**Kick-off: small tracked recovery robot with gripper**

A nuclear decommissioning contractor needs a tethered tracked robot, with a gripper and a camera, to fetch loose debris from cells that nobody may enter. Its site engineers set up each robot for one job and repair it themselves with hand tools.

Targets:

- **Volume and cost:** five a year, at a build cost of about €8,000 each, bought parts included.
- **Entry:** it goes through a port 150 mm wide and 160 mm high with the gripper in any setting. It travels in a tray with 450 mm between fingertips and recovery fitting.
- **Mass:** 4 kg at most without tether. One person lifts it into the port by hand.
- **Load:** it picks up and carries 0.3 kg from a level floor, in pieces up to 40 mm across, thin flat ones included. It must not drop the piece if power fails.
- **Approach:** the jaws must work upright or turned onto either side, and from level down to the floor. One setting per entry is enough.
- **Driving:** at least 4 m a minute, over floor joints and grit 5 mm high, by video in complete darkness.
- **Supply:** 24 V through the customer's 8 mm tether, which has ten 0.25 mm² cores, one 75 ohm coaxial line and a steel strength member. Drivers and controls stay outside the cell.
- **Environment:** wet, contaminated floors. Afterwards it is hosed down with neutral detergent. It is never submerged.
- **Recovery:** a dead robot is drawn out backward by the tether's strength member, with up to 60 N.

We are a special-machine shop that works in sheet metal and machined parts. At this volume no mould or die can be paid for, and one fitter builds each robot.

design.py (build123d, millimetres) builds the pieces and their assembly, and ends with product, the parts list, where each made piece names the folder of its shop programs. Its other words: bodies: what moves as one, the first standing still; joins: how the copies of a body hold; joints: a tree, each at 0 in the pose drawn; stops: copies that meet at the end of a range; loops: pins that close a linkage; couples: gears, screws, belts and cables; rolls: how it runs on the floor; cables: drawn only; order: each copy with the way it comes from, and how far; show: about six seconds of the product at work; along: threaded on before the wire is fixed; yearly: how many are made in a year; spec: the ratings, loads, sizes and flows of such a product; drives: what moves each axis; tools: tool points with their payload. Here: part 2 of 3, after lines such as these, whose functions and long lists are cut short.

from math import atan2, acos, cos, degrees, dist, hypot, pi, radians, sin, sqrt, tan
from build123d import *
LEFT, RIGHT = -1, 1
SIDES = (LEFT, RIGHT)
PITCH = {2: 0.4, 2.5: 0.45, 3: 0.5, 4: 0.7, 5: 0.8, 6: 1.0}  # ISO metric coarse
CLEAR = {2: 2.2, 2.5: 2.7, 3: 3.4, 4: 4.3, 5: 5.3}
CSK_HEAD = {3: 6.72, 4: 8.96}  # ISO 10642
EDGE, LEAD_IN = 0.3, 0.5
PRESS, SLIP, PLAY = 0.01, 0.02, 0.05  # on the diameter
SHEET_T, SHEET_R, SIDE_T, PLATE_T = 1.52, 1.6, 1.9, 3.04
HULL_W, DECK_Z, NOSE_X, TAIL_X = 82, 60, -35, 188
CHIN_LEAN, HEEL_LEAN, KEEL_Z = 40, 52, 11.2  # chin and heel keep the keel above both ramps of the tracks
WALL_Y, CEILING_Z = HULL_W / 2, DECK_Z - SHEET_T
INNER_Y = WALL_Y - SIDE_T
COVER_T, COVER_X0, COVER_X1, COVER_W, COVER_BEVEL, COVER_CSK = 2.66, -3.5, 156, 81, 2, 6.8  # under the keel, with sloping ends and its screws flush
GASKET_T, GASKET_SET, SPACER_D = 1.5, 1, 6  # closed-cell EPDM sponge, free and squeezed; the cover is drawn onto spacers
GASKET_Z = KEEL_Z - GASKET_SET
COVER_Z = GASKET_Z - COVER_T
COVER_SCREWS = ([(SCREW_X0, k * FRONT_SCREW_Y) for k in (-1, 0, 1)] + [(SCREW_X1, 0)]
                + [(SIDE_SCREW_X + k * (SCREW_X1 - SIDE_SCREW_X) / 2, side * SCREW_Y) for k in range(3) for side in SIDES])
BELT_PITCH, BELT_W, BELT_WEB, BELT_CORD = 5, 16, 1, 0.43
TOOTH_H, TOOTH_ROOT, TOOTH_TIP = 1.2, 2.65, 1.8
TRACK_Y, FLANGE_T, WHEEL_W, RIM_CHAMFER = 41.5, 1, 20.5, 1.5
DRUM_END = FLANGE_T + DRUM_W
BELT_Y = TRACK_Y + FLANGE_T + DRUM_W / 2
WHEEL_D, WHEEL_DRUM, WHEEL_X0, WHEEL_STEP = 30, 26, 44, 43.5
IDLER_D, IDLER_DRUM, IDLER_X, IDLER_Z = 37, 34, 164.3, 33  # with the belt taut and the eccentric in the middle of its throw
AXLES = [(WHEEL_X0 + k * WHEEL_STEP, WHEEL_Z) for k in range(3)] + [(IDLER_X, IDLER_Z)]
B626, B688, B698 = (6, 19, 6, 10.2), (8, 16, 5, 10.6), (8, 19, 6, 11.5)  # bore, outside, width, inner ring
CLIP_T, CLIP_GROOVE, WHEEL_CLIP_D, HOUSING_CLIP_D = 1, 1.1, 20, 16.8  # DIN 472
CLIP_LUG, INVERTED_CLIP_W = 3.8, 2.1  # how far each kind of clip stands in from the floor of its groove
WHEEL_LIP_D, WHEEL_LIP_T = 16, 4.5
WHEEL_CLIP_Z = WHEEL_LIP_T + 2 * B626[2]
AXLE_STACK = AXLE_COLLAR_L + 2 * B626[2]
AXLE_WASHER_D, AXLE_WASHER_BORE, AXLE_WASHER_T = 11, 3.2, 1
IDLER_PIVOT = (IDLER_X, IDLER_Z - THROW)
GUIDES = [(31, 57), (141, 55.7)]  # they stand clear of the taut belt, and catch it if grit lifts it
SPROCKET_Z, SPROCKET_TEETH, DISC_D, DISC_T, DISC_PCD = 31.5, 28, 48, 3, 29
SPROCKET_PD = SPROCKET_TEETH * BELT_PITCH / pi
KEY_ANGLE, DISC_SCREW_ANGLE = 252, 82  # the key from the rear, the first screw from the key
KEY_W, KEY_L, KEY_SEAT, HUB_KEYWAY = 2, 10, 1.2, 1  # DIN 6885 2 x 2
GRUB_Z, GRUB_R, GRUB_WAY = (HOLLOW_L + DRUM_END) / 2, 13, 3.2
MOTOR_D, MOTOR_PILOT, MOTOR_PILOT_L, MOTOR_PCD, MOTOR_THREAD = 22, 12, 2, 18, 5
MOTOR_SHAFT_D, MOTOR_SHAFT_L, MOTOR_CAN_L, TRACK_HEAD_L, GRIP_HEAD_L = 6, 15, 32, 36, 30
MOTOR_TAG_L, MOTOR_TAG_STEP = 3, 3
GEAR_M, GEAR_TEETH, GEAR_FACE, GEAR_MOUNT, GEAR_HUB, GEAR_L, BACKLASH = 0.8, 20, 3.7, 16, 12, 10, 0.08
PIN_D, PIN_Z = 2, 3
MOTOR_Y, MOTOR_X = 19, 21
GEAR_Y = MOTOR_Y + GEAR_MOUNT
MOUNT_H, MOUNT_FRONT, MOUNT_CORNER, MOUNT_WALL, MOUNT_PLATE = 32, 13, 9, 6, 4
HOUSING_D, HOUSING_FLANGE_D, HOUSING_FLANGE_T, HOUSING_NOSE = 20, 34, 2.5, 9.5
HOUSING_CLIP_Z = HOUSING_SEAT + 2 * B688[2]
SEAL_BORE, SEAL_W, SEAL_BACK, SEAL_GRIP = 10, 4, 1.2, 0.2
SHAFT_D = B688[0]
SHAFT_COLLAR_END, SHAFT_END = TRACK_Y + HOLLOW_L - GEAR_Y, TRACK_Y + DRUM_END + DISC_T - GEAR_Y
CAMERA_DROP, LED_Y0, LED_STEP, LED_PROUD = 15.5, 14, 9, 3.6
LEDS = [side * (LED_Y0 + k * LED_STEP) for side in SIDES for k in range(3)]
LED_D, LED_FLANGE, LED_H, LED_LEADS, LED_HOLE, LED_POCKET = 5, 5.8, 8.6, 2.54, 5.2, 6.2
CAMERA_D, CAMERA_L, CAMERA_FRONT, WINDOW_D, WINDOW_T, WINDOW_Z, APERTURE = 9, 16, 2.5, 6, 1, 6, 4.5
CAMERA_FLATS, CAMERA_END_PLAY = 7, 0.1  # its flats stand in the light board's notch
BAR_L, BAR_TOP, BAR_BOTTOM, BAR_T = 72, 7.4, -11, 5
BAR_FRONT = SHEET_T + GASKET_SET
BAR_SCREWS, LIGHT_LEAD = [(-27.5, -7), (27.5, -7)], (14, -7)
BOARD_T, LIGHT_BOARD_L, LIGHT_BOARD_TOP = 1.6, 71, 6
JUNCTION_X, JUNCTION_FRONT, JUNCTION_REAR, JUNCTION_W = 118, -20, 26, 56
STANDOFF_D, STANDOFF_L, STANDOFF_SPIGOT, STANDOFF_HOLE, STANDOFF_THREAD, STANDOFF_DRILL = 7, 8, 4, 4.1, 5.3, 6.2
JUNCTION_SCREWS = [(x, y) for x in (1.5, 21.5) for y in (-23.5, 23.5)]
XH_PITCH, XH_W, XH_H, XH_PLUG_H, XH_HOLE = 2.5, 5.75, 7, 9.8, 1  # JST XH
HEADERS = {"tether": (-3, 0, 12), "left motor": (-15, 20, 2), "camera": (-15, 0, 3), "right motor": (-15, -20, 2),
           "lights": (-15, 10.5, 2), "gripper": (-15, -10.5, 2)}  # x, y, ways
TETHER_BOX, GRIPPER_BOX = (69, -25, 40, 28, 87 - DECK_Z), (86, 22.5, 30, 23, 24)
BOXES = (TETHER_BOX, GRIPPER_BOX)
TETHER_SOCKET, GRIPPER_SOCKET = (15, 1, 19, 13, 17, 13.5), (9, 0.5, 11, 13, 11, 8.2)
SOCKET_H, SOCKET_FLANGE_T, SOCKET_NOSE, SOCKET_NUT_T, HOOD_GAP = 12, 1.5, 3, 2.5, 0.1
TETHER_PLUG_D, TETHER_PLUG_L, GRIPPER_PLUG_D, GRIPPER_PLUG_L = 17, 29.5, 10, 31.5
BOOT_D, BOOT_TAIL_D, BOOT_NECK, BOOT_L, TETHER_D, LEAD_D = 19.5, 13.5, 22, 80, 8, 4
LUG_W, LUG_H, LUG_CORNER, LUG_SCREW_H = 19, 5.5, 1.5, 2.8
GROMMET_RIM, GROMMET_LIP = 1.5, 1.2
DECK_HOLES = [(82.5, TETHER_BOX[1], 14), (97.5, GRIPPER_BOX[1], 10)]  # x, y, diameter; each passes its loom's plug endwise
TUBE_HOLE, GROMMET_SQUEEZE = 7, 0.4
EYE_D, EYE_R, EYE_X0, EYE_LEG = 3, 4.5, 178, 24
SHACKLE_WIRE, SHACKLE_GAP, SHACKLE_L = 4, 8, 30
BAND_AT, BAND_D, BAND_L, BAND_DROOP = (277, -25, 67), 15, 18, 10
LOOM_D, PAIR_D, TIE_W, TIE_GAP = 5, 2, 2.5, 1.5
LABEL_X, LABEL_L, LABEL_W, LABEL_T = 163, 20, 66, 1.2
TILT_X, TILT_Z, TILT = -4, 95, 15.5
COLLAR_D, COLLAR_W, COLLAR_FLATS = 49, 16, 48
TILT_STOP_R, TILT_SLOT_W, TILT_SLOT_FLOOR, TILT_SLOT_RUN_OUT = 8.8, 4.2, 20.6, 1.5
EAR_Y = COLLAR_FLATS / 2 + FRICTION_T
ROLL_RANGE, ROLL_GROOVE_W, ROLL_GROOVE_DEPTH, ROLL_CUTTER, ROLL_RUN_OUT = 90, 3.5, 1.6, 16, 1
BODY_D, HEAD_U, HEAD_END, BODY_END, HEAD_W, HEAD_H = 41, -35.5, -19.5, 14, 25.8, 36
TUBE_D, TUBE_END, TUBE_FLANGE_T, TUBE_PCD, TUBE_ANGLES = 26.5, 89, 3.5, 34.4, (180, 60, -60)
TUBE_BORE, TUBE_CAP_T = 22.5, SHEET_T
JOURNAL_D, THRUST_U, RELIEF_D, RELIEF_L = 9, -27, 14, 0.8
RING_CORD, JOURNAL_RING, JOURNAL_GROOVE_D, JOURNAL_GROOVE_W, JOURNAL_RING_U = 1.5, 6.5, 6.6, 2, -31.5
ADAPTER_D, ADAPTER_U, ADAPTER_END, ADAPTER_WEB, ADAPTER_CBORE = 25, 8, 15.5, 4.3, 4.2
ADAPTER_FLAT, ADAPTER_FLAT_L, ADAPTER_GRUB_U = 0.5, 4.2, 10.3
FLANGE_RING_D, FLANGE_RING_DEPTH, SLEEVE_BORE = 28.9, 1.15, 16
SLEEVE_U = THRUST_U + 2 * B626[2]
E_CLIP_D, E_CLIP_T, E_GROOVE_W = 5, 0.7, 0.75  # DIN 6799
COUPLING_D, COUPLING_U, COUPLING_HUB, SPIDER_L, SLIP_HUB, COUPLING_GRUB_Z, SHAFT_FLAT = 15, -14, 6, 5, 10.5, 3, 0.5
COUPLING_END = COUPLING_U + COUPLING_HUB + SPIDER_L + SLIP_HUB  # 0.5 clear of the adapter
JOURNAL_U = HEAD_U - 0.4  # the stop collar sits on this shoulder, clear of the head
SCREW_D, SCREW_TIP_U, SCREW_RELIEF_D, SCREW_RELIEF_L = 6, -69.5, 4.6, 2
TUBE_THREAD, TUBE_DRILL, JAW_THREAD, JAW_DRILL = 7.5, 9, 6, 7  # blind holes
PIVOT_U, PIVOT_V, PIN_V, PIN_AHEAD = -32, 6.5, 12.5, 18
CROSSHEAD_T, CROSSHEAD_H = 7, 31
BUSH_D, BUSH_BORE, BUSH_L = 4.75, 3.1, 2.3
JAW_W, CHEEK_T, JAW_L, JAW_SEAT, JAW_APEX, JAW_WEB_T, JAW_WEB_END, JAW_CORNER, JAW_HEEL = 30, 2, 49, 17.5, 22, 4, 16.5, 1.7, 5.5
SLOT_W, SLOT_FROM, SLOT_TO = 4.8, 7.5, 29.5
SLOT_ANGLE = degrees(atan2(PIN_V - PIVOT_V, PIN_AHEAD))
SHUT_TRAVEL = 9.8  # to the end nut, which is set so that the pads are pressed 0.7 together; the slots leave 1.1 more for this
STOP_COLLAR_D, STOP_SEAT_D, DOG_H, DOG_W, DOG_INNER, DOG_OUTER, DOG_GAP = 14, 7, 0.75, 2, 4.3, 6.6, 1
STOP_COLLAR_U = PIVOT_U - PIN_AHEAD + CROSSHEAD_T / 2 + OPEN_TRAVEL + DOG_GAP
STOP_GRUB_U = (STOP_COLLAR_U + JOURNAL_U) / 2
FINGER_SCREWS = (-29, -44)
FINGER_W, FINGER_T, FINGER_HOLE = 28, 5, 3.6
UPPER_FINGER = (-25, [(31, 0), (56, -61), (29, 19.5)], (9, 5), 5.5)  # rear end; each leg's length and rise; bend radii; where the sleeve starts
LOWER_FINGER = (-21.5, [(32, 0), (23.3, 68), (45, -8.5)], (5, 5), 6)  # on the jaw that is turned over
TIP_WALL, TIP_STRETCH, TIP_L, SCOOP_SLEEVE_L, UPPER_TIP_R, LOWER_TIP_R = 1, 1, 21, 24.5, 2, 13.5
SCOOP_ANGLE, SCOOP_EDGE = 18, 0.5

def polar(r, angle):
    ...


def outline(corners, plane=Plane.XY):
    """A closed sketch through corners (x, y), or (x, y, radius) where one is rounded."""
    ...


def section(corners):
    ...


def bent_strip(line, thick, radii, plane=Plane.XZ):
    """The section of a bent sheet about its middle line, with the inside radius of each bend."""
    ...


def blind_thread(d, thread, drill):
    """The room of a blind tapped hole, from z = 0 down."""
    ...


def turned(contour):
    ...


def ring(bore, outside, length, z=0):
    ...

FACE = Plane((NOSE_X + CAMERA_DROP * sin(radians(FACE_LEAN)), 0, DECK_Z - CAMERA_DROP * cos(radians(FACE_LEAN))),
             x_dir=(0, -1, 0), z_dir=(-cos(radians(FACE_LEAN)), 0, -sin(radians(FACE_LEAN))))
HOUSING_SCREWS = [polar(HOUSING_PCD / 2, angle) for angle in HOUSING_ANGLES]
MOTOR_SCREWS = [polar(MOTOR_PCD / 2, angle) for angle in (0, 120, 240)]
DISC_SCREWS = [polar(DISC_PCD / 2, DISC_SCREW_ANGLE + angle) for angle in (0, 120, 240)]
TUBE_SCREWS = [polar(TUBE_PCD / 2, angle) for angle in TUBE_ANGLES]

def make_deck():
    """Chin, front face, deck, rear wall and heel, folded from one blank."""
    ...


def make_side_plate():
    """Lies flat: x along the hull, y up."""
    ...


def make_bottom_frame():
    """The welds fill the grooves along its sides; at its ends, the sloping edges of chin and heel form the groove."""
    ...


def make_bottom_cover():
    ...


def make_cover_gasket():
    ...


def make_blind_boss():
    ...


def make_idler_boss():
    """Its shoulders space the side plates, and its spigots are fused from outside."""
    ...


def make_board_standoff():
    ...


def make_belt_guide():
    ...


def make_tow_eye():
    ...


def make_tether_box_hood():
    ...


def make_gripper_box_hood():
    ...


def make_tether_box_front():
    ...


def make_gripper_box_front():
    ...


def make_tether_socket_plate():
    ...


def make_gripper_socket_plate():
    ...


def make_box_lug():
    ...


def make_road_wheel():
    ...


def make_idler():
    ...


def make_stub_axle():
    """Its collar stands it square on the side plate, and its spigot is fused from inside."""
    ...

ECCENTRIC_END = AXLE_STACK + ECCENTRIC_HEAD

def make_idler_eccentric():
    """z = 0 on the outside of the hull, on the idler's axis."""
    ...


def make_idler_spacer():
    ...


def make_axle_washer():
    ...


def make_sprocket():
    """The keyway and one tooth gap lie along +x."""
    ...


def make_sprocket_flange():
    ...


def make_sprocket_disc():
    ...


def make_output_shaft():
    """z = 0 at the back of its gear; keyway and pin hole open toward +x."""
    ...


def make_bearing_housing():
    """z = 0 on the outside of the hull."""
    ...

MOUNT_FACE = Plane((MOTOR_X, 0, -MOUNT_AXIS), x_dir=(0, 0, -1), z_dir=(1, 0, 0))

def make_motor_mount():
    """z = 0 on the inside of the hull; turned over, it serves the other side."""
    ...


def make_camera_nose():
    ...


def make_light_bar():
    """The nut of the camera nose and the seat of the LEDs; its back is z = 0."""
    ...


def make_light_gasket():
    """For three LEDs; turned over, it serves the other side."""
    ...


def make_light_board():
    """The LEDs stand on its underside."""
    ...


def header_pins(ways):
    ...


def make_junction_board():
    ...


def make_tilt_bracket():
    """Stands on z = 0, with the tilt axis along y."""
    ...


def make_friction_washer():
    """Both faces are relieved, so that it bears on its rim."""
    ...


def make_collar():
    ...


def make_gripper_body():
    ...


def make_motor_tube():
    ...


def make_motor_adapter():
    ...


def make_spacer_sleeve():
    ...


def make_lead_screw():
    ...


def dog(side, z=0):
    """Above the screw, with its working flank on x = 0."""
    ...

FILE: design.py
STOP_COLLAR_CONTOUR = [(STOP_SEAT_D, STOP_COLLAR_U), (STOP_COLLAR_D, STOP_COLLAR_U), (STOP_COLLAR_D, JOURNAL_U, EDGE), (STOP_SEAT_D, JOURNAL_U)]


def make_stop_collar():
    with BuildPart() as collar:
        revolve(section(STOP_COLLAR_CONTOUR), Axis.Z)
        extrude(dog(LEFT, STOP_COLLAR_U), DOG_H, dir=(0, 0, -1))
        with BuildSketch(Plane((0, 0, STOP_GRUB_U), z_dir=(1, 0, 0))):
            Circle(2 / 2)
        extrude(amount=STOP_COLLAR_D, mode=Mode.SUBTRACT)
    return collar.part


def make_crosshead():
    with BuildPart() as crosshead:
        Box(HEAD_W, CROSSHEAD_H, CROSSHEAD_T)
        extrude(dog(RIGHT, CROSSHEAD_T / 2), DOG_H, dir=(0, 0, 1))
        Hole(SCREW_D / 2)
        with Locations([Plane((side * HEAD_W / 2, v, 0), z_dir=(side, 0, 0)) for side in SIDES for v in (-PIN_V, PIN_V)]):
            add(blind_thread(3, JAW_THREAD, JAW_DRILL), mode=Mode.SUBTRACT)
    return crosshead.part


BUSH_CONTOUR = [(BUSH_BORE, 0), (BUSH_D, 0, 0.2), (BUSH_D, BUSH_L), (BUSH_BORE, BUSH_L)]


def make_jaw_bush():
    return turned(BUSH_CONTOUR)


# ---------------------------------------------------------------- jaws and fingers: the origin is the pivot, x rearward, z away from the other jaw

def jaw_outline(plane=Plane.XZ):
    """The lower edge runs beside the slot, and both long edges are tangent to the round heel."""
    back = degrees(atan2(JAW_SEAT, -JAW_APEX) - acos(JAW_HEEL / hypot(JAW_APEX, JAW_SEAT)))
    under = 270 - SLOT_ANGLE
    toe = (-JAW_L, JAW_L * tan(radians(SLOT_ANGLE)) - JAW_HEEL / cos(radians(SLOT_ANGLE)))
    with BuildSketch(plane) as sketch:
        with BuildLine():
            Polyline(polar(JAW_HEEL, back), (-JAW_APEX, JAW_SEAT), (-JAW_L, JAW_SEAT), toe, polar(JAW_HEEL, under))
            ThreePointArc(polar(JAW_HEEL, under), (JAW_HEEL, 0), polar(JAW_HEEL, back))
        make_face()
    return sketch.sketch


def make_jaw():
    with BuildPart() as jaw:
        extrude(jaw_outline(), JAW_W / 2, both=True)
        inside = JAW_W - 2 * CHEEK_T
        with Locations((0, 0, JAW_SEAT - JAW_WEB_T)):
            Box(3 * JAW_L, inside, JAW_L, align=(Align.CENTER, Align.CENTER, Align.MAX), mode=Mode.SUBTRACT)
        with BuildSketch():
            with Locations((JAW_L / 2 - JAW_WEB_END, 0)):
                RectangleRounded(JAW_L, inside, JAW_CORNER)
        extrude(amount=JAW_SEAT, mode=Mode.SUBTRACT)
        with BuildSketch(Plane.XZ):
            Circle(SLOT_W / 2)
            with Locations(polar((SLOT_FROM + SLOT_TO) / 2, 180 - SLOT_ANGLE)):
                SlotCenterToCenter(SLOT_TO - SLOT_FROM, SLOT_W, rotation=-SLOT_ANGLE)
        extrude(amount=JAW_W, both=True, mode=Mode.SUBTRACT)
        with Locations([(x, 0) for x in FINGER_SCREWS]):
            Hole(3 / 2)
    return jaw.part


def finger_line(finger):
    line = [(finger[0], JAW_SEAT + FINGER_T / 2)]
    for length, rise in finger[1]:
        dx, dz = polar(length, 180 - rise)
        line.append((line[-1][0] + dx, line[-1][1] + dz))
    return line


def tip_plane(finger):
    """The middle of the last leg, from its corner, with x toward the tip."""
    (x0, z0), (x1, z1) = finger_line(finger)[-2:]
    return Plane((x0, 0, z0), x_dir=(x1 - x0, 0, z1 - z0), z_dir=(z1 - z0, 0, x0 - x1))


def bent_finger(finger, tip_radius, scoop=False):
    reach = finger[1][-1][0]
    with BuildPart() as piece:
        extrude(bent_strip(finger_line(finger), FINGER_T, finger[2]), FINGER_W / 2, both=True)
        with BuildSketch(tip_plane(finger)):
            with Locations((reach, 0)):
                Rectangle(2 * tip_radius, 2 * FINGER_W)
            with Locations((reach - FINGER_W, 0)):
                RectangleRounded(2 * FINGER_W, FINGER_W, tip_radius, mode=Mode.SUBTRACT)
        extrude(amount=FINGER_T, both=True, mode=Mode.SUBTRACT)
        if scoop:
            face, run = -FINGER_T / 2, FINGER_T / tan(radians(SCOOP_ANGLE))
            with BuildSketch(Plane(tip_plane(finger).location * Rot(90, 0, 0))):
                with Locations((reach, face + SCOOP_EDGE)):
                    Polygon((0, 0), (0, FINGER_T), (-run, FINGER_T), align=None)
                with Locations((finger[3], face)):
                    Rectangle(SCOOP_SLEEVE_L, 2 * TIP_WALL, align=(Align.MIN, Align.CENTER))
            extrude(amount=FINGER_W, both=True, mode=Mode.SUBTRACT)
        with Locations([(x, 0, JAW_SEAT + FINGER_T) for x in FINGER_SCREWS]):
            Hole(FINGER_HOLE / 2, FINGER_T)
    return piece.part


def make_upper_finger():
    return bent_finger(UPPER_FINGER, UPPER_TIP_R)


def make_lower_finger():
    return bent_finger(LOWER_FINGER, LOWER_TIP_R, scoop=True)


def rubber_sleeve(thick, length):
    with BuildPart() as sleeve:
        with BuildSketch(Plane.YZ):
            RectangleRounded(FINGER_W + 2 * TIP_WALL, thick + 2 * TIP_WALL, TIP_WALL)
            Rectangle(FINGER_W - TIP_STRETCH, thick - TIP_STRETCH, mode=Mode.SUBTRACT)
        extrude(amount=length)
    return sleeve.part


def make_tip_sleeve():
    return rubber_sleeve(FINGER_T, TIP_L)


def make_scoop_sleeve():
    return rubber_sleeve(FINGER_T - TIP_WALL, SCOOP_SLEEVE_L)


# ---------------------------------------------------------------- bought parts

def hex_socket(key, depth, top):
    with BuildPart() as socket:
        with BuildSketch(Plane.XY.offset(top)):
            RegularPolygon(key / 2, 6, major_radius=False)
        extrude(amount=-depth)
    return socket.part


def make_cap_screw(d, length):
    head, key = {2: (3.8, 1.5), 2.5: (4.5, 2), 3: (5.5, 2.5), 4: (7, 3)}[d]
    with BuildPart() as screw:
        revolve(section([(0, -length), (d, -length, 0.12 * d), (d, 0), (head, 0), (head, d, 0.1 * d), (0, d)]), Axis.Z)
        add(hex_socket(key, 0.55 * d, d), mode=Mode.SUBTRACT)
    return screw.part


def make_bracket_screw():
    d, length, head, high, key = 5, 10, 9.5, 2.75, 3  # ISO 7380
    with BuildPart() as screw:
        with BuildSketch(Plane.XZ):
            with BuildLine():
                Polyline((0.25 * head, high), (0, high), (0, -length), (0.38 * d, -length), (d / 2, 0.12 * d - length), (d / 2, 0), (head / 2, 0), (head / 2, 0.15 * high))
                RadiusArc((head / 2, 0.15 * high), (0.25 * head, high), -0.55 * head)
            make_face()
        revolve(axis=Axis.Z)
        add(hex_socket(key, 0.6 * high, high), mode=Mode.SUBTRACT)
    return screw.part


def make_countersunk_screw(d, length):
    head, key = CSK_HEAD[d], {3: 2, 4: 2.5}[d]
    with BuildPart() as screw:
        revolve(section([(0, -length), (d, -length, 0.1 * d), (d, (d - head) / 2), (head, 0), (0, 0)]), Axis.Z)
        add(hex_socket(key, 0.45 * d, 0), mode=Mode.SUBTRACT)
    return screw.part


def make_set_screw(length, d=3):
    key = {2: 0.9, 3: 1.5}[d]
    with BuildPart() as screw:
        revolve(section([(0, -length), (d, -length, 0.12 * d), (d, 0), (0, 0)]), Axis.Z)
        add(hex_socket(key, key, 0), mode=Mode.SUBTRACT)
    return screw.part


def make_nut(d, flats, high):
    corners = flats / cos(radians(30))
    with BuildPart() as nut:
        with BuildSketch():
            RegularPolygon(flats / 2, 6, major_radius=False)
        extrude(amount=high)
        revolve(section([(d, 0), (flats, 0), (corners + 0.2, 0.12 * high), (corners + 0.2, 0.88 * high), (flats, high), (d, high)]), Axis.Z, mode=Mode.INTERSECT)
    return nut.part


def make_inner_ring(bearing):
    bore, _, width, inner = bearing
    return turned([(bore, 0, EDGE), (inner, 0), (inner, width), (bore, width, EDGE)])


def make_outer_ring(bearing):
    """With its two seals, which lie a little below the faces."""
    _, outside, width, inner = bearing
    race, gap = outside - 0.35 * (outside - inner), inner + 0.1
    return turned([(gap, EDGE), (race, EDGE), (race, 0), (outside, 0, EDGE), (outside, width, EDGE), (race, width), (race, width - EDGE), (gap, width - EDGE)])


def make_circlip(groove):
    """DIN 472, as it sits in its groove."""
    with BuildPart() as clip:
        with BuildSketch():
            Circle(groove / 2)
            with Locations((0, 0.4)):
                Circle(groove / 2 - 1.6, mode=Mode.SUBTRACT)
            with Locations([polar(groove / 2 - CLIP_LUG / 2 - 0.1, 90 + side * 25) for side in SIDES]):
                Circle(CLIP_LUG / 2 - 0.1)
                Circle(1, mode=Mode.SUBTRACT)
            with Locations((0, groove / 2)):
                Rectangle(4, groove / 2, mode=Mode.SUBTRACT)
        extrude(amount=CLIP_T)
    return clip.part


def make_inverted_circlip(groove):
    """Its lugs turn outward and its bore is round, so it clears the shaft's collar; as it sits in its groove."""
    with BuildPart() as clip:
        with BuildSketch():
            Circle(groove / 2)
            Circle(groove / 2 - INVERTED_CLIP_W, mode=Mode.SUBTRACT)
            with Locations([polar((groove - INVERTED_CLIP_W) / 2, 90 + side * 22) for side in SIDES]):
                Circle(0.6, mode=Mode.SUBTRACT)
            Rectangle(2.6, groove, align=(Align.CENTER, Align.MIN), mode=Mode.SUBTRACT)
        extrude(amount=CLIP_T)
    return clip.part


def make_e_clip():
    with BuildPart() as clip:
        with BuildSketch():
            Circle(11 / 2)
            Circle(E_CLIP_D / 2, mode=Mode.SUBTRACT)
            Rectangle(11, 4.1, align=(Align.MIN, Align.CENTER), mode=Mode.SUBTRACT)
        extrude(amount=E_CLIP_T)
    return clip.part


def make_o_ring(bore):
    with BuildPart() as o_ring:
        Torus((bore + RING_CORD) / 2, RING_CORD / 2)
    return o_ring.part


def make_lip_seal():
    """Its closed back is z = 0, toward the bearings. The cup and the sprung lip face the water, which presses that lip shut; grease lies between the two lips."""
    case, cup, heel, neck = B688[1] + SEAL_GRIP, B688[1] - 1.6, SEAL_BORE + 2, SEAL_BORE + 0.6
    main_lip = [(heel, SEAL_BACK), (heel, SEAL_W - 0.6), (neck, SEAL_W - 0.6), (SEAL_BORE - 2 * SEAL_GRIP, SEAL_W - 1.2), (neck, SEAL_BACK)]
    second_lip = [(neck, 0.8), (SEAL_BORE - SEAL_GRIP, 0.4), (SEAL_BORE - SEAL_GRIP, 0.15), (neck, 0)]
    return turned([(case, 0, EDGE), (case, SEAL_W), (cup, SEAL_W), (cup, SEAL_BACK), *main_lip, *second_lip])


def make_spring_pin():
    # as fitted, and without its slot
    fitted, bore = PIN_D + 0.04, PIN_D - 0.8
    return turned([(bore, -GEAR_HUB / 2), (fitted, -GEAR_HUB / 2, 0.2), (fitted, GEAR_HUB / 2, 0.2), (bore, GEAR_HUB / 2)])


def make_key():
    with BuildPart() as key:
        with BuildSketch(Plane((0, 0, 0), x_dir=(0, 0, 1), z_dir=(1, 0, 0))):
            SlotOverall(2 * KEY_L, KEY_W)
        extrude(amount=KEY_W)
        split(bisect_by=Plane.XY, keep=Keep.BOTTOM)
    return key.part


def make_mitre_gear():
    """Straight teeth of 20 degrees; the back of the hub is z = 0, and a tooth gap and the pin hole lie along +x."""
    cone = GEAR_M * GEAR_TEETH / sqrt(2)
    base, toe, apex = cone * cos(radians(20)), 1 - GEAR_FACE / cone, Vector(0, 0, GEAR_MOUNT)
    involute = lambda r: tan(acos(min(base / r, 1))) - acos(min(base / r, 1))
    half_gap = lambda r: r * ((pi * GEAR_M / 2 + BACKLASH) / (2 * cone) + involute(r) - involute(cone))
    on_back = lambda r, across=0: Vector(r / sqrt(2), across, GEAR_MOUNT - (2 * cone - r) / sqrt(2))
    inward = lambda point, share: apex + (point - apex) * share
    radii = [cone + GEAR_M * k for k in (-1.25, -0.8, -0.4, 0, 0.5, 1.1)]
    gap = [on_back(r, half_gap(r)) for r in radii] + [on_back(r, -half_gap(r)) for r in radii[::-1]]
    tip, root = on_back(cone + GEAR_M), on_back(cone - 1.4 * GEAR_M)
    blank = [on_back(GEAR_HUB / sqrt(2)), tip, inward(tip, toe), inward(root, toe)]
    with BuildPart() as gear:
        revolve(section([(MOTOR_SHAFT_D, 0, EDGE), (GEAR_HUB, 0, EDGE), *[(2 * p.X, p.Z) for p in blank], (MOTOR_SHAFT_D, blank[-1].Z)]), Axis.Z)
        tooth_gap = Solid.make_loft([Wire.make_polygon([inward(p, share) for p in gap]) for share in (0.55, 1.1)], ruled=True)
        with PolarLocations(0, GEAR_TEETH):
            add(tooth_gap, mode=Mode.SUBTRACT)
        with Locations(Plane((0, 0, PIN_Z), z_dir=(1, 0, 0))):
            Hole(PIN_D / 2)
    return gear.part


def make_gearmotor(head):
    """The case of a 22 mm planetary gearmotor; its face is z = 0."""
    end = -head - MOTOR_CAN_L
    with BuildPart() as motor:
        revolve(section([(0, end), (MOTOR_D - 0.2, end, LEAD_IN), (MOTOR_D - 0.2, -head), (MOTOR_D, -head), (MOTOR_D, 0, EDGE), (MOTOR_PILOT - SLIP, 0),
                         (MOTOR_PILOT - SLIP, MOTOR_PILOT_L, EDGE), (MOTOR_SHAFT_D + PLAY, MOTOR_PILOT_L), (MOTOR_SHAFT_D + PLAY, -8), (0, -8)]), Axis.Z)
        with Locations(MOTOR_SCREWS):
            Cylinder(2 / 2, MOTOR_THREAD, align=(Align.CENTER, Align.CENTER, Align.MAX), mode=Mode.SUBTRACT)
        with Locations([(0, side * MOTOR_TAG_STEP / 2, end - MOTOR_TAG_L / 2) for side in SIDES]):
            Box(2, 0.5, MOTOR_TAG_L)
    return motor.part


def make_motor_shaft(pinned):
    with BuildPart() as shaft:
        revolve(section([(0, -8), (MOTOR_SHAFT_D, -8), (MOTOR_SHAFT_D, MOTOR_SHAFT_L, EDGE), (0, MOTOR_SHAFT_L)]), Axis.Z)
        if pinned:
            with Locations(Plane((0, 0, MOTOR_X - GEAR_MOUNT + PIN_Z), z_dir=(1, 0, 0))):
                Hole(PIN_D / 2)
        else:
            with Locations((MOTOR_SHAFT_D / 2 - SHAFT_FLAT, 0, MOTOR_SHAFT_L)):
                Box(MOTOR_SHAFT_D, MOTOR_SHAFT_D, 10, align=(Align.MIN, Align.CENTER, Align.MAX), mode=Mode.SUBTRACT)
    return shaft.part


def coupling_jaws(angles, spread):
    with BuildSketch() as jaws:
        for angle in angles:
            add(outline([polar(2.5, angle), polar(COUPLING_D, angle - spread), polar(COUPLING_D, angle + spread)]))
        Circle(COUPLING_D / 2, mode=Mode.INTERSECT)
        Circle(MOTOR_SHAFT_D / 2 + 0.5, mode=Mode.SUBTRACT)
    return jaws.sketch


def coupling_hub(contour, length):
    with BuildPart() as hub:
        revolve(section(contour), Axis.Z)
        with BuildSketch(Plane.XY.offset(length)):
            add(coupling_jaws((45, 225), 25))
        extrude(amount=SPIDER_L - 0.5)
        with BuildSketch(Plane((0, 0, COUPLING_GRUB_Z), z_dir=(1, 0, 0))):
            Circle(3 / 2)
        extrude(amount=COUPLING_D, mode=Mode.SUBTRACT)
    return hub.part


def make_coupling_hub():
    return coupling_hub([(MOTOR_SHAFT_D, 0), (COUPLING_D, 0), (COUPLING_D, COUPLING_HUB), (MOTOR_SHAFT_D, COUPLING_HUB)], COUPLING_HUB)


def make_slip_hub():
    """The motor's shaft stops on the floor of its bore. Its friction discs and their spring, ahead of the groove, are left out"""
    floor, groove = COUPLING_END - (ADAPTER_END - MOTOR_SHAFT_L), 2 * COUPLING_GRUB_Z
    return coupling_hub([(MOTOR_SHAFT_D, 0), (COUPLING_D, 0), (COUPLING_D, groove - 0.5), (COUPLING_D - 2, groove - 0.5), (COUPLING_D - 2, groove), (COUPLING_D, groove),
                         (COUPLING_D, SLIP_HUB), (0, SLIP_HUB), (0, floor), (MOTOR_SHAFT_D, floor)], SLIP_HUB)


def make_coupling_spider():
    with BuildPart() as spider:
        Cylinder(COUPLING_D / 2 - 0.2, SPIDER_L, align=(Align.CENTER, Align.CENTER, Align.MIN))
        extrude(coupling_jaws((45, 135, 225, 315), 25), SPIDER_L, mode=Mode.SUBTRACT)
    return spider.part


def belt_run():
    """The belt's cord line, counter-clockwise from where it meets the sprocket: (centre, radius, normal in, normal out) of each wheel that bends it."""
    lift = TOOTH_H + BELT_CORD
    rounds = [((0, SPROCKET_Z), SPROCKET_PD / 2), (AXLES[0], WHEEL_DRUM / 2 + lift), (AXLES[2], WHEEL_DRUM / 2 + lift), (AXLES[3], IDLER_DRUM / 2 + lift)]
    normals = [atan2(b[1] - a[1], b[0] - a[0]) - acos((r - s) / dist(a, b)) for (a, r), (b, s) in zip(rounds, rounds[1:] + rounds[:1])]
    return [(centre, r, normals[k - 1], normals[k - 1] + (normals[k] - normals[k - 1]) % (2 * pi)) for k, (centre, r) in enumerate(rounds)]


def belt_point(along, out):
    """The point `out` from the cord line, so far along it; past the end it gives the belt's length."""
    run, gone = belt_run(), 0
    for ((x, z), r, a0, a1), ((x2, z2), r2, *_) in zip(run, run[1:] + run[:1]):
        wrap, span = r * (a1 - a0), sqrt(dist((x, z), (x2, z2)) ** 2 - (r - r2) ** 2)
        if along - gone <= wrap + span:
            a, past = a0 + min(along - gone, wrap) / r, max(along - gone - wrap, 0)
            return x + (r + out) * cos(a) - past * sin(a), z + (r + out) * sin(a) + past * cos(a)
        gone += wrap + span
    return gone


BELT_L = belt_point(float("inf"), 0)
BELT_TEETH = round(BELT_L / BELT_PITCH)


def make_track_belt():
    pitch, first = BELT_L / BELT_TEETH, (radians(KEY_ANGLE) - belt_run()[0][2]) % (2 * pi) * SPROCKET_PD / 2
    tooth = [(-TOOTH_ROOT / 2, 0), (-TOOTH_TIP / 2, TOOTH_H), (TOOTH_TIP / 2, TOOTH_H), (TOOTH_ROOT / 2, 0)]
    face = lambda land, way, shift: [belt_point((first + (k + shift) * pitch + along) % BELT_L, land + way * high) for k in range(BELT_TEETH) for along, high in tooth]
    with BuildPart() as belt:
        with BuildSketch(Plane.XZ):
            Polygon(face(BELT_WEB - BELT_CORD, 1, 0.5), align=None)
            Polygon(face(-BELT_CORD, -1, 0), align=None, mode=Mode.SUBTRACT)
        extrude(amount=BELT_W / 2, both=True)
    return belt.part


def make_led():
    with BuildPart() as led:
        revolve(outline([(0, 0), (LED_FLANGE / 2, 0), (LED_FLANGE / 2, 1), (LED_D / 2, 1), (LED_D / 2, LED_H, LED_D / 2 - 0.1), (0, LED_H)], Plane.XZ), Axis.Z)
        with Locations([(side * LED_LEADS / 2, 0, 0) for side in SIDES]):
            Box(0.5, 0.5, 4.5, align=(Align.CENTER, Align.CENTER, Align.MAX))
    return led.part


def make_camera():
    snout = WINDOW_Z - CAMERA_FRONT - 0.2
    with BuildPart() as camera:
        revolve(section([(0, -CAMERA_L), (CAMERA_D, -CAMERA_L, LEAD_IN), (CAMERA_D, 0, EDGE), (5, 0), (5, snout, EDGE), (0, snout)]), Axis.Z)
        with BuildSketch(Plane.XY.offset(-CAMERA_FRONT - BAR_FRONT - BAR_T)):
            with Locations([(side * CAMERA_FLATS, 0) for side in SIDES]):
                Rectangle(CAMERA_FLATS, CAMERA_D)
        extrude(amount=-CAMERA_L, mode=Mode.SUBTRACT)
    return camera.part


def make_header(ways):
    """JST XH, upright; the rib of the plug runs in the slot, so that it goes in one way only."""
    length = (ways + 1) * XH_PITCH - 0.1
    with BuildPart() as header:
        Box(XH_W, length, XH_H, align=(Align.CENTER, Align.CENTER, Align.MIN))
        with BuildSketch(Plane.XY.offset(2)):
            Rectangle(XH_W - 1.6, length - 1.6)
            Rectangle(XH_W, 1.5, align=(Align.MIN, Align.CENTER))
        extrude(amount=XH_H, mode=Mode.SUBTRACT)
        with Locations([(0, pin, 0) for pin in header_pins(ways)]):
            Box(0.64, 0.64, 3.4, align=(Align.CENTER, Align.CENTER, Align.MAX))
    return header.part


def make_header_plug(ways):
    with BuildPart() as plug:
        with BuildSketch(Plane.XY.offset(2)):
            Rectangle(XH_W - 1.6 + PLAY, (ways + 1) * XH_PITCH - 1.7 + PLAY)
            Rectangle(XH_W / 2, 1.4, align=(Align.MIN, Align.CENTER))
        extrude(amount=XH_PLUG_H - 2)
    return plug.part


def make_socket(socket):
    """Push-pull socket that goes in from behind its panel, with its loom on; the panel's outside is z = 0."""
    thread, _, flange, length, _, flats = socket
    behind = -SHEET_T - SOCKET_FLANGE_T
    with BuildPart() as piece:
        revolve(section([(0, -length), (thread - 3, -length), (thread - 3, behind), (flange, behind, LEAD_IN), (flange, -SHEET_T), (thread, -SHEET_T),
                         (thread, SOCKET_NOSE, EDGE), (thread - 3, SOCKET_NOSE), (thread - 3, 0), (thread - 4, -1), (thread - 4, 6 - length), (0, 6 - length)]), Axis.Z)
        with BuildSketch(Plane.XY.offset(-SHEET_T)):
            with Locations([(side * flats, 0) for side in SIDES]):
                Rectangle(flats, thread)
        extrude(amount=length, mode=Mode.SUBTRACT)
    return piece.part


def make_plug(socket, d, length, grip):
    """Push-pull plug with a chequered sleeve over `grip`, in the frame of its socket."""
    nose, z0 = socket[0] - 4, SOCKET_NOSE
    with BuildPart() as plug:
        revolve(section([(0, 6 - socket[3]), (nose, 6 - socket[3], LEAD_IN), (nose, z0), (d, z0, LEAD_IN), (d, z0 + grip[1] + 1, EDGE), (d - 2, z0 + grip[1] + 1),
                         (d - 2, z0 + grip[1] + 2.5), (d - 0.5, z0 + grip[1] + 2.5, EDGE), (d - 0.5, z0 + length, LEAD_IN), (0, z0 + length)]), Axis.Z)
        for k in range(5):
            add(ring(d - 0.8, d + 1, 0.7, z0 + grip[0] + k * (grip[1] - grip[0]) / 5), mode=Mode.SUBTRACT)
        with BuildSketch(Plane.XY.offset(z0 + grip[0])):
            with PolarLocations(d / 2, round(d)):
                Rectangle(0.6, 0.6)
        extrude(amount=grip[1] - grip[0], mode=Mode.SUBTRACT)
    return plug.part


def make_tether_boot():
    return turned([(TETHER_PLUG_D - 0.5, 0), (BOOT_D, 0, LEAD_IN), (BOOT_D, BOOT_NECK - 4), (BOOT_TAIL_D + 1, BOOT_NECK + 4), (BOOT_TAIL_D, BOOT_L, 1.5),
                   (TETHER_D, BOOT_L), (TETHER_D, 3), (TETHER_PLUG_D - 0.5, 3)])


def make_lead_boot():
    return turned([(LEAD_D, 0), (LEAD_D + 2.5, 0), (LEAD_D + 1, 14), (LEAD_D, 14)])


def make_grommet(hole, bore):
    rim = hole + 2 * GROMMET_RIM
    return turned([(bore, -GROMMET_LIP), (rim, -GROMMET_LIP, LEAD_IN), (rim, 0), (hole, 0), (hole, SHEET_T), (rim, SHEET_T),
                   (rim, SHEET_T + GROMMET_LIP, LEAD_IN), (bore, SHEET_T + GROMMET_LIP)])


def make_deck_grommet(hole):
    return make_grommet(hole, hole - 2 * GROMMET_RIM)


def make_tube_grommet():
    """Free; it is squeezed both by its hole and by the lead."""
    return make_grommet(TUBE_HOLE + GROMMET_SQUEEZE, LEAD_D - GROMMET_SQUEEZE)


def make_lead_tie():
    """Drawn tight on the lead behind its grommet, it keeps a pull off the motor's tags."""
    with BuildPart() as tie:
        add(ring(LEAD_D, LEAD_D + 2, TIE_W))
        with Locations((LEAD_D / 2 + 0.5, 0, TIE_W)):
            Box(4, 4.5, 3.5, align=(Align.MIN, Align.CENTER, Align.MAX))
    return tie.part


def make_shackle_bow():
    """A long D shackle; the origin is on its pin, and the bow points to +x."""
    r = (SHACKLE_GAP + SHACKLE_WIRE) / 2
    with BuildPart() as bow:
        with BuildLine(Plane.XZ):
            Line((0, r), (SHACKLE_L, r))
            ThreePointArc((SHACKLE_L, r), (SHACKLE_L + r, 0), (SHACKLE_L, -r))
            Line((SHACKLE_L, -r), (0, -r))
        with BuildSketch(Plane((0, 0, r), z_dir=(1, 0, 0))):
            Circle(SHACKLE_WIRE / 2 - 0.1)
        sweep()
        with Locations((0, 0, r), (0, 0, -r)):
            Cylinder(4, SHACKLE_WIRE)
        with BuildSketch():
            Circle(4 / 2)
        extrude(amount=-2 * r, mode=Mode.SUBTRACT)
        with BuildSketch():
            Circle(CLEAR[4] / 2)
        extrude(amount=2 * r, mode=Mode.SUBTRACT)
    return bow.part

def make_shackle_pin():
    length = SHACKLE_GAP + 2 * SHACKLE_WIRE
    with BuildPart() as pin:
        revolve(section([(0, -length), (4, -length, LEAD_IN), (4, 0), (6.5, 0), (6.5, 1, EDGE), (0, 1)]), Axis.Z)
        with BuildSketch(Plane.XZ):
            with Locations((0, 3.3)):
                Circle(3)
                Circle(1.4, mode=Mode.SUBTRACT)
        extrude(amount=1, both=True)
    return pin.part


def make_tether_band():
    return turned([(TETHER_D, -BAND_L / 2), (BAND_D, -BAND_L / 2, 1.5), (BAND_D, BAND_L / 2, 1.5), (TETHER_D, BAND_L / 2)])


def make_name_plate():
    with BuildPart() as plate:
        with BuildSketch():
            RectangleRounded(LABEL_L, LABEL_W, 2)
        extrude(amount=LABEL_T)
        fillet(plate.edges().group_by(Axis.Z)[-1], LABEL_T - 0.2)
    return plate.part


# ---------------------------------------------------------------- places

OVER = Rot(180, 0, 0)
FRONT = Location(FACE)
TILTED = Pos(TILT_X, 0, TILT_Z) * Rot(0, -TILT, 0)
GRIPPER = TILTED * Rot(0, 90, 0) * Rot(0, 0, 90)
JAWS = [TILTED * Pos(PIVOT_U, 0, PIVOT_V), TILTED * Pos(PIVOT_U, 0, -PIVOT_V) * OVER]
PADS = [JAWS[0] * Location(tip_plane(UPPER_FINGER)) * Pos(UPPER_FINGER[3], 0), JAWS[1] * Location(tip_plane(LOWER_FINGER)) * Pos(LOWER_FINGER[3], 0, TIP_WALL / 2)]
JUNCTION = Pos(JUNCTION_X, 0, CEILING_Z - STANDOFF_L) * OVER
LIGHT_BOARD = FRONT * Pos(0, 0, -BAR_FRONT - BAR_T) * Rot(0, 180, 0)
GRIP_MOTOR = GRIPPER * Pos(0, 0, ADAPTER_END) * OVER
SHACKLE = Pos(EYE_X0 + EYE_LEG + EYE_R - (EYE_D + SHACKLE_WIRE) / 2 - PLAY, 0, DECK_Z + EYE_D / 2)
WHEELS = [(side, x, z) for side in SIDES for x, z in AXLES]
ROAD_WHEELS = [(side, x, z) for side in SIDES for x, z in AXLES[:3]]
BUSHES = [TILTED * Pos(u, side * HEAD_W / 2, hand * v) * Rot(-90 * side, 0, 0)
          for u, v in ((PIVOT_U, PIVOT_V), (PIVOT_U - PIN_AHEAD, PIN_V)) for side in SIDES for hand in (1, -1)]
NUT_T = 5.2
END_NUT_U = PIVOT_U - PIN_AHEAD - CROSSHEAD_T / 2 - SHUT_TRAVEL - NUT_T


def outboard(side, y, x=0, z=SPROCKET_Z):
    """On a wheel's axis, y from the middle of the hull, with z pointing outboard."""
    return Pos(x, side * y, z) * Rot(-90 * side, 0, 0)


def upright(side, y, x, z):
    """The same, with y pointing up on both sides."""
    return outboard(side, y, x, z) * Rot(0, 0, 90 + 90 * side)


def keyed(side, y):
    return outboard(side, y) * Rot(0, 0, -side * KEY_ANGLE)


def track_motor(side):
    return outboard(side, INNER_Y) * Location(MOUNT_FACE) * OVER


def pinion(side):
    return track_motor(side) * Rot(0, 0, 90 + 180 / GEAR_TEETH)


def on_box(box, x, z=0):
    """Upright across a box, x behind its front, with z pointing rearward."""
    return Pos(box[0] + x, box[1], DECK_Z + z) * Rot(0, 90, 0) * Rot(0, 0, 90)


def socket_place(box):
    return on_box(box, box[2], SOCKET_H)


def header_place(name):
    return JUNCTION * Pos(*HEADERS[name][:2], BOARD_T)


TWO_WAY = [name for name, (_, _, ways) in HEADERS.items() if ways == 2]

if __name__ == "__main__":
    side_plate, standoff, guide, lug = make_side_plate(), make_board_standoff(), make_belt_guide(), make_box_lug()
    road_wheel, idler, axle, axle_washer = make_road_wheel(), make_idler(), make_stub_axle(), make_axle_washer()
    eccentric, idler_spacer, flange, light_gasket = make_idler_eccentric(), make_idler_spacer(), make_sprocket_flange(), make_light_gasket()
    sprocket, disc, shaft, housing, mount = make_sprocket(), make_sprocket_disc(), make_output_shaft(), make_bearing_housing(), make_motor_mount()
    jaw, bush = make_jaw(), make_jaw_bush()
    inner_626, inner_688, inner_698 = [make_inner_ring(size) for size in (B626, B688, B698)]
    outer_626, outer_688, outer_698 = [make_outer_ring(size) for size in (B626, B688, B698)]
    wheel_clip, housing_clip, seal, key, pin = make_circlip(WHEEL_CLIP_D), make_inverted_circlip(HOUSING_CLIP_D), make_lip_seal(), make_key(), make_spring_pin()
    gear, belt, led = make_mitre_gear(), make_track_belt(), make_led()
    track_case, track_shaft = make_gearmotor(TRACK_HEAD_L), make_motor_shaft(True)
    header, header_plug = make_header(2), make_header_plug(2)
    m2x4, m2x8, m25x6, m3x6, m3x8, m3x10, m3x25, m4x8 = [make_cap_screw(*size) for size in ((2, 4), (2, 8), (2.5, 6), (3, 6), (3, 8), (3, 10), (3, 25), (4, 8))]
    cover_screw, disc_screw, grub_4, grub_6, washer = make_countersunk_screw(3, 8), make_countersunk_screw(4, 10), make_set_screw(4), make_set_screw(6), ring(3.2, 7, 0.5)
    friction_washer, spacer = make_friction_washer(), ring(3.05, SPACER_D, GASKET_SET)
    wheel_bearings = [outboard(side, TRACK_Y + WHEEL_LIP_T + k * B626[2], x, z) for side, x, z in ROAD_WHEELS for k in range(2)]
    idler_bearings = [outboard(side, TRACK_Y + WHEEL_LIP_T + k * B698[2], IDLER_X, IDLER_Z) for side in SIDES for k in range(2)]
    shaft_bearings = [outboard(side, GEAR_Y + k * B688[2]) for side in SIDES for k in range(2)]
    thrust_bearings = [GRIPPER * Pos(0, 0, THRUST_U + k * B626[2]) for k in range(2)]
    hubs = [GRIPPER * Pos(0, 0, COUPLING_U), GRIPPER * Pos(0, 0, COUPLING_END) * OVER]
    radial = Rot(0, 90, 0)
    assembly = Compound(children=[
        Location() * make_deck(),  # Deck-1
        *[Pos(0, y, 0) * Rot(90, 0, 0) * side_plate for y in (-INNER_Y, WALL_Y)],  # Side plate
        Pos(0, 0, KEEL_Z) * make_bottom_frame(),  # Bottom frame-1
        Pos(0, 0, GASKET_Z) * make_cover_gasket(),  # Cover gasket-1
        *[Pos(x, y, GASKET_Z) * spacer for x, y in COVER_SCREWS],  # Cover spacer
        Pos(0, 0, COVER_Z) * make_bottom_cover(),  # Bottom cover-1
        *[Pos(x, y, COVER_Z + (COVER_CSK - CSK_HEAD[3]) / 2) * OVER * cover_screw for x, y in COVER_SCREWS],  # Cover screw
        outboard(RIGHT, 0, *IDLER_PIVOT) * make_idler_boss(),  # Idler boss-1
        Pos(TILT_X, 0, CEILING_Z) * make_blind_boss(),  # Blind boss-1
        *[JUNCTION * Pos(x, y, -STANDOFF_L) * standoff for x, y in JUNCTION_SCREWS],  # Board standoff
        *[upright(side, INNER_Y, x, z) * guide for side in SIDES for x, z in GUIDES],  # Belt guide
        Pos(EYE_X0, EYE_R, DECK_Z + EYE_D / 2) * radial * make_tow_eye(),  # Tow eye-1
        SHACKLE * make_shackle_bow(),  # Shackle bow-1
        SHACKLE * Pos(0, 0, SHACKLE_GAP / 2 + SHACKLE_WIRE) * make_shackle_pin(),  # Shackle pin-1
        Pos(LABEL_X, 0, DECK_Z) * make_name_plate(),  # Name plate-1

        Pos(TETHER_BOX[0] + SHEET_T, TETHER_BOX[1], DECK_Z) * make_tether_box_hood(),  # Tether box hood-1
        Pos(GRIPPER_BOX[0] + SHEET_T, GRIPPER_BOX[1], DECK_Z) * make_gripper_box_hood(),  # Gripper box hood-1
        on_box(TETHER_BOX, 0) * make_tether_box_front(),  # Tether box front-1
        on_box(GRIPPER_BOX, 0) * make_gripper_box_front(),  # Gripper box front-1
        on_box(TETHER_BOX, TETHER_BOX[2] - SHEET_T) * make_tether_socket_plate(),  # Tether socket plate-1
        on_box(GRIPPER_BOX, GRIPPER_BOX[2] - SHEET_T) * make_gripper_socket_plate(),  # Gripper socket plate-1
        *[on_box(box, SHEET_T) * lug for box in BOXES],  # Box lug
        *[on_box(box, 0, LUG_SCREW_H) * OVER * m2x4 for box in BOXES],  # Box screw
        socket_place(TETHER_BOX) * make_socket(TETHER_SOCKET),  # Tether socket-1
        socket_place(GRIPPER_BOX) * make_socket(GRIPPER_SOCKET),  # Gripper socket-1
        socket_place(TETHER_BOX) * make_nut(TETHER_SOCKET[0], TETHER_SOCKET[4], SOCKET_NUT_T),  # Tether socket nut-1
        socket_place(GRIPPER_BOX) * make_nut(GRIPPER_SOCKET[0], GRIPPER_SOCKET[4], SOCKET_NUT_T),  # Gripper socket nut-1
        socket_place(TETHER_BOX) * make_plug(TETHER_SOCKET, TETHER_PLUG_D, TETHER_PLUG_L, (7.5, 22.5)),  # Tether plug-1
        socket_place(GRIPPER_BOX) * make_plug(GRIPPER_SOCKET, GRIPPER_PLUG_D, GRIPPER_PLUG_L, (5.5, 15.5)),  # Gripper plug-1
        socket_place(TETHER_BOX) * Pos(0, 0, SOCKET_NOSE + TETHER_PLUG_L - 3) * make_tether_boot(),  # Tether boot-1
        socket_place(GRIPPER_BOX) * Pos(0, 0, SOCKET_NOSE + GRIPPER_PLUG_L) * make_lead_boot(),  # Lead boot-1
        Pos(BAND_AT) * Rot(0, 90 + BAND_DROOP, 0) * make_tether_band(),  # Tether band-1
        Pos(*DECK_HOLES[0][:2], CEILING_Z) * make_deck_grommet(DECK_HOLES[0][2]),  # Tether grommet-1
        Pos(*DECK_HOLES[1][:2], CEILING_Z) * make_deck_grommet(DECK_HOLES[1][2]),  # Gripper grommet-1

        FRONT * make_camera_nose(),  # Camera nose-1
        FRONT * Pos(0, 0, WINDOW_Z) * ring(0, WINDOW_D, WINDOW_T),  # Camera window-1
        FRONT * Pos(0, 0, CAMERA_FRONT) * make_camera(),  # Camera-1
        *[FRONT * Pos(0, 0, z) * Rot(0, angle, 0) * light_gasket for z, angle in ((-BAR_FRONT, 0), (GASKET_T - BAR_FRONT, 180))],  # Light gasket
        FRONT * Pos(0, 0, -BAR_FRONT - BAR_T) * make_light_bar(),  # Light bar-1
        LIGHT_BOARD * make_light_board(),  # Light board-1
        *[FRONT * Pos(y, 0, LED_PROUD - LED_H) * led for y in LEDS],  # LED
        *[LIGHT_BOARD * Pos(x, y, BOARD_T) * m25x6 for x, y in BAR_SCREWS],  # Light board screw
        JUNCTION * make_junction_board(),  # Junction board-1
        *[JUNCTION * Pos(x, y, BOARD_T) * m3x6 for x, y in JUNCTION_SCREWS],  # Junction board screw
        header_place("tether") * make_header(12),  # Tether header-1
        header_place("tether") * make_header_plug(12),  # Tether loom plug-1
        header_place("camera") * make_header(3),  # Camera header-1
        header_place("camera") * make_header_plug(3),  # Camera plug-1
        *[header_place(name) * header for name in TWO_WAY],  # Header
        *[header_place(name) * header_plug for name in TWO_WAY],  # Header plug

        *[outboard(side, INNER_Y) * mount for side in SIDES],  # Motor mount
        *[track_motor(side) * track_case for side in SIDES],  # Track motor
        *[pinion(side) * track_shaft for side in SIDES],  # Track motor shaft
        *[track_motor(side) * Pos(x, y, MOUNT_PLATE) * m2x8 for side in SIDES for x, y in MOTOR_SCREWS],  # Motor screw
        *[pinion(side) * Pos(0, 0, MOTOR_X - GEAR_MOUNT) * gear for side in SIDES],  # Mitre gear
        *[keyed(side, GEAR_Y) * OVER * gear for side in SIDES],  # Mitre gear
        *[pinion(side) * Pos(0, 0, MOTOR_X - GEAR_MOUNT + PIN_Z) * radial * pin for side in SIDES],  # Gear pin
        *[keyed(side, GEAR_Y - PIN_Z) * radial * pin for side in SIDES],  # Gear pin
        *[outboard(side, WALL_Y) * housing for side in SIDES],  # Bearing housing
        *[outboard(side, WALL_Y + HOUSING_FLANGE_T) * Pos(x, y) * m3x10 for side in SIDES for x, y in HOUSING_SCREWS],  # Housing screw
        *[place * outer_688 for place in shaft_bearings],  # Shaft bearing outer ring
        *[place * inner_688 for place in shaft_bearings],  # Shaft bearing inner ring
        *[outboard(side, WALL_Y + HOUSING_CLIP_Z) * housing_clip for side in SIDES],  # Housing circlip
        *[outboard(side, WALL_Y + HOUSING_NOSE - SEAL_W) * seal for side in SIDES],  # Lip seal
        *[keyed(side, GEAR_Y) * shaft for side in SIDES],  # Output shaft
        *[keyed(side, GEAR_Y + SHAFT_END) * Pos(SHAFT_D / 2 - KEY_SEAT, 0) * key for side in SIDES],  # Key
        *[keyed(side, TRACK_Y) * sprocket for side in SIDES],  # Sprocket
        *[keyed(side, TRACK_Y) * flange for side in SIDES],  # Sprocket flange
        *[keyed(side, TRACK_Y + GRUB_Z) * radial * Pos(0, 0, SHAFT_D / 2 - KEY_SEAT + KEY_W + 6) * grub_6 for side in SIDES],  # Sprocket set screw
        *[keyed(side, TRACK_Y + DRUM_END) * disc for side in SIDES],  # Sprocket disc
        *[keyed(side, TRACK_Y + DRUM_END + DISC_T) * Pos(x, y) * disc_screw for side in SIDES for x, y in DISC_SCREWS],  # Disc screw

        *[outboard(side, WALL_Y, x, z) * axle for side, x, z in ROAD_WHEELS],  # Stub axle
        *[outboard(side, TRACK_Y, x, z) * road_wheel for side, x, z in ROAD_WHEELS],  # Road wheel
        *[place * outer_626 for place in wheel_bearings],  # Wheel bearing outer ring
        *[place * inner_626 for place in wheel_bearings],  # Wheel bearing inner ring
        *[outboard(side, TRACK_Y + WHEEL_CLIP_Z, x, z) * wheel_clip for side, x, z in WHEELS],  # Wheel circlip
        *[outboard(side, WALL_Y + AXLE_STACK, x, z) * axle_washer for side, x, z in ROAD_WHEELS],  # Axle washer
        *[outboard(side, WALL_Y + AXLE_STACK + AXLE_WASHER_T, x, z) * m3x6 for side, x, z in ROAD_WHEELS],  # Axle screw
        *[outboard(side, TRACK_Y, IDLER_X, IDLER_Z) * idler for side in SIDES],  # Idler
        *[place * outer_698 for place in idler_bearings],  # Idler bearing outer ring
        *[place * inner_698 for place in idler_bearings],  # Idler bearing inner ring
        *[upright(side, WALL_Y, IDLER_X, IDLER_Z) * eccentric for side in SIDES],  # Idler eccentric
        *[outboard(side, WALL_Y, IDLER_X, IDLER_Z) * idler_spacer for side in SIDES],  # Idler spacer
        *[outboard(side, WALL_Y + ECCENTRIC_END, *IDLER_PIVOT) * m3x25 for side in SIDES],  # Idler screw
        *[Pos(0, side * BELT_Y, 0) * belt for side in SIDES],  # Track belt

        Pos(TILT_X, 0, DECK_Z) * make_tilt_bracket(),  # Tilt bracket-1
        Pos(TILT_X, 0, DECK_Z + PLATE_T) * ring(5.3, 10, 1),  # Bracket washer-1
        Pos(TILT_X, 0, DECK_Z + PLATE_T + 1) * make_bracket_screw(),  # Bracket screw-1
        GRIPPER * make_collar(),  # Collar-1
        *[outboard(side, COLLAR_FLATS / 2, TILT_X, TILT_Z) * friction_washer for side in SIDES],  # Friction washer
        *[outboard(side, EAR_Y + PLATE_T, TILT_X, TILT_Z) * m4x8 for side in SIDES],  # Tilt screw
        outboard(RIGHT, EAR_Y + PLATE_T, TILT_X, TILT_Z - TILT_STOP_R) * m4x8,  # Tilt stop screw-1
        TILTED * Pos(0, 0, BODY_D / 2 - ROLL_GROOVE_DEPTH + 6) * m3x6,  # Lock screw-1
        GRIPPER * make_gripper_body(),  # Gripper body-1
        GRIPPER * make_motor_tube(),  # Motor tube-1
        *[GRIPPER * Pos(x, y, BODY_END + TUBE_FLANGE_T) * m3x10 for x, y in TUBE_SCREWS],  # Tube screw
        GRIPPER * Pos(0, 0, BODY_END - FLANGE_RING_DEPTH / 2) * make_o_ring(ADAPTER_D),  # Flange O-ring-1
        GRIPPER * Pos(0, 0, TUBE_END - TUBE_CAP_T) * make_tube_grommet(),  # Tube grommet-1
        GRIPPER * Pos(0, 0, TUBE_END - TUBE_CAP_T - GROMMET_LIP - TIE_GAP - TIE_W) * make_lead_tie(),  # Lead tie-1
        GRIPPER * make_motor_adapter(),  # Motor adapter-1
        TILTED * Pos(ADAPTER_GRUB_U, 0, ADAPTER_FLAT - ADAPTER_D / 2 - 8) * OVER * make_set_screw(8),  # Adapter set screw-1
        GRIP_MOTOR * make_gearmotor(GRIP_HEAD_L),  # Gripper motor-1
        GRIP_MOTOR * make_motor_shaft(False),  # Gripper motor shaft-1
        *[GRIP_MOTOR * Pos(x, y, ADAPTER_WEB) * m2x8 for x, y in MOTOR_SCREWS],  # Motor screw
        hubs[0] * make_coupling_hub(),  # Coupling hub-1
        hubs[1] * make_slip_hub(),  # Slip hub-1
        GRIPPER * Pos(0, 0, COUPLING_U + COUPLING_HUB) * make_coupling_spider(),  # Coupling spider-1
        *[place * Pos(MOTOR_SHAFT_D / 2 - SHAFT_FLAT + 4, 0, COUPLING_GRUB_Z) * radial * grub_4 for place in hubs],  # Coupling set screw
        GRIPPER * make_spacer_sleeve(),  # Spacer sleeve-1
        *[place * outer_626 for place in thrust_bearings],  # Thrust bearing outer ring
        *[place * inner_626 for place in thrust_bearings],  # Thrust bearing inner ring
        GRIPPER * make_lead_screw(),  # Lead screw-1
        GRIPPER * Pos(0, 0, SLEEVE_U) * make_e_clip(),  # E-clip-1
        GRIPPER * Pos(0, 0, JOURNAL_RING_U) * make_o_ring(JOURNAL_RING),  # Journal O-ring-1
        GRIPPER * make_stop_collar(),  # Stop collar-1
        GRIPPER * Pos((STOP_SEAT_D - SLIP) / 2 + 3, 0, STOP_GRUB_U) * radial * make_set_screw(3, 2),  # Stop collar set screw-1
        GRIPPER * Pos(0, 0, END_NUT_U) * Rot(0, 0, 30) * make_nut(SCREW_D, 10, NUT_T),  # End nut-1
        GRIPPER * Pos(0, 0, PIVOT_U - PIN_AHEAD) * make_crosshead(),  # Crosshead-1
        *[place * jaw for place in JAWS],  # Jaw
        *[place * bush for place in BUSHES],  # Jaw bush
        *[place * Pos(0, 0, BUSH_L) * washer for place in BUSHES],  # Jaw washer
        *[place * Pos(0, 0, BUSH_L + 0.5) * m3x8 for place in BUSHES],  # Jaw screw
        JAWS[0] * make_upper_finger(),  # Upper finger-1
        JAWS[1] * make_lower_finger(),  # Lower finger-1
        *[place * Pos(x, 0, JAW_SEAT + FINGER_T) * m3x8 for place in JAWS for x in FINGER_SCREWS],  # Finger screw
        PADS[0] * make_tip_sleeve(),  # Tip sleeve-1
        PADS[1] * make_scoop_sleeve(),  # Scoop sleeve-1
    ])


# ---------------------------------------------------------------- product

def copies(piece, first, last=None):
    return [f"{piece}-{k}" for k in range(first, (last or first) + 1)]


def spot(place, x=0, y=0, z=0):
    return [round(v, 3) for v in (place * Pos(x, y, z)).position]


def way(place, x=0, y=0, z=0):
    return [round(v, 5) for v in (place * Pos(x, y, z)).position - place.position]


def made(name, material, finish, **more):
    return name, {"folder": name.lower().replace(" ", "_"), "material": material, "finish": finish, **more}


def bought(name, what, finish="stainless steel", **more):
    return name, {"bought": what, "finish": finish, **more}


def thread(male, d, start, end, pitch=None):
    return {"male": male, "d": d, "pitch": pitch or PITCH[d], "from": list(start), "to": list(end)}


def put(names, direction=None, travel=None, **more):
    step = {"put": [names] if isinstance(names, str) else names, **more}
    return step | {"from": list(direction), "travel": travel} if direction else step


def group(name, *steps):
    return {"group": name, "steps": list(steps)}


def back(direction):
    return [-v for v in direction]


STEEL, FREE_STEEL, ALLOY, BRONZE = "stainless steel 304", "stainless steel 303", "aluminium 6061-T6", "phosphor bronze"
UP, DOWN, FORWARD, REARWARD = (0, 0, 1), (0, 0, -1), (-1, 0, 0), (1, 0, 0)
AFT, ABOVE, OUTWARD = way(TILTED, x=1), way(TILTED, z=1), way(FRONT, z=1)
NAMED_SIDES = ((1, LEFT, "left"), (2, RIGHT, "right"))
WHEEL_NAMES = [f"{hand} {name}" for hand in ("left", "right") for name in ("front wheel", "middle wheel", "rear wheel", "idler")]
WHEEL_COPIES = copies("Road wheel", 1, 3) + ["Idler-1"] + copies("Road wheel", 4, 6) + ["Idler-2"]
WHEEL_BEARINGS = [("Idler" if "Idler" in copy else "Wheel", 2 * int(copy[-1]) - 1) for copy in WHEEL_COPIES]  # their kind, and the number of the first
OUTER_RINGS = [copies(f"{kind} bearing outer ring", first, first + 1) for kind, first in WHEEL_BEARINGS]
# At the rated torque each mitre gear bears 90 N and 760 MPa on its flanks, at the peak 150 N and 980 MPa: hence hard teeth, grease, and a gearhead on ball bearings.
TRACK_MOTOR = "brushed DC gear motor 22 mm, 24 V 6 W, 198:1, 33 rpm, 0.65 N m, 1.1 N m peak, 6 mm shaft on two ball bearings for 170 N across, cross-drilled to order"
MITRE_GEAR = "steel mitre bevel gear, module 0.8, 20 teeth induction-hardened to 52 HRC, bore 6, soft hub cross-drilled to order"
GRIPPER_MOTOR = "brushed DC gear motor 22 mm, 24 V 6 W, 62:1, 105 rpm, 0.25 N m"
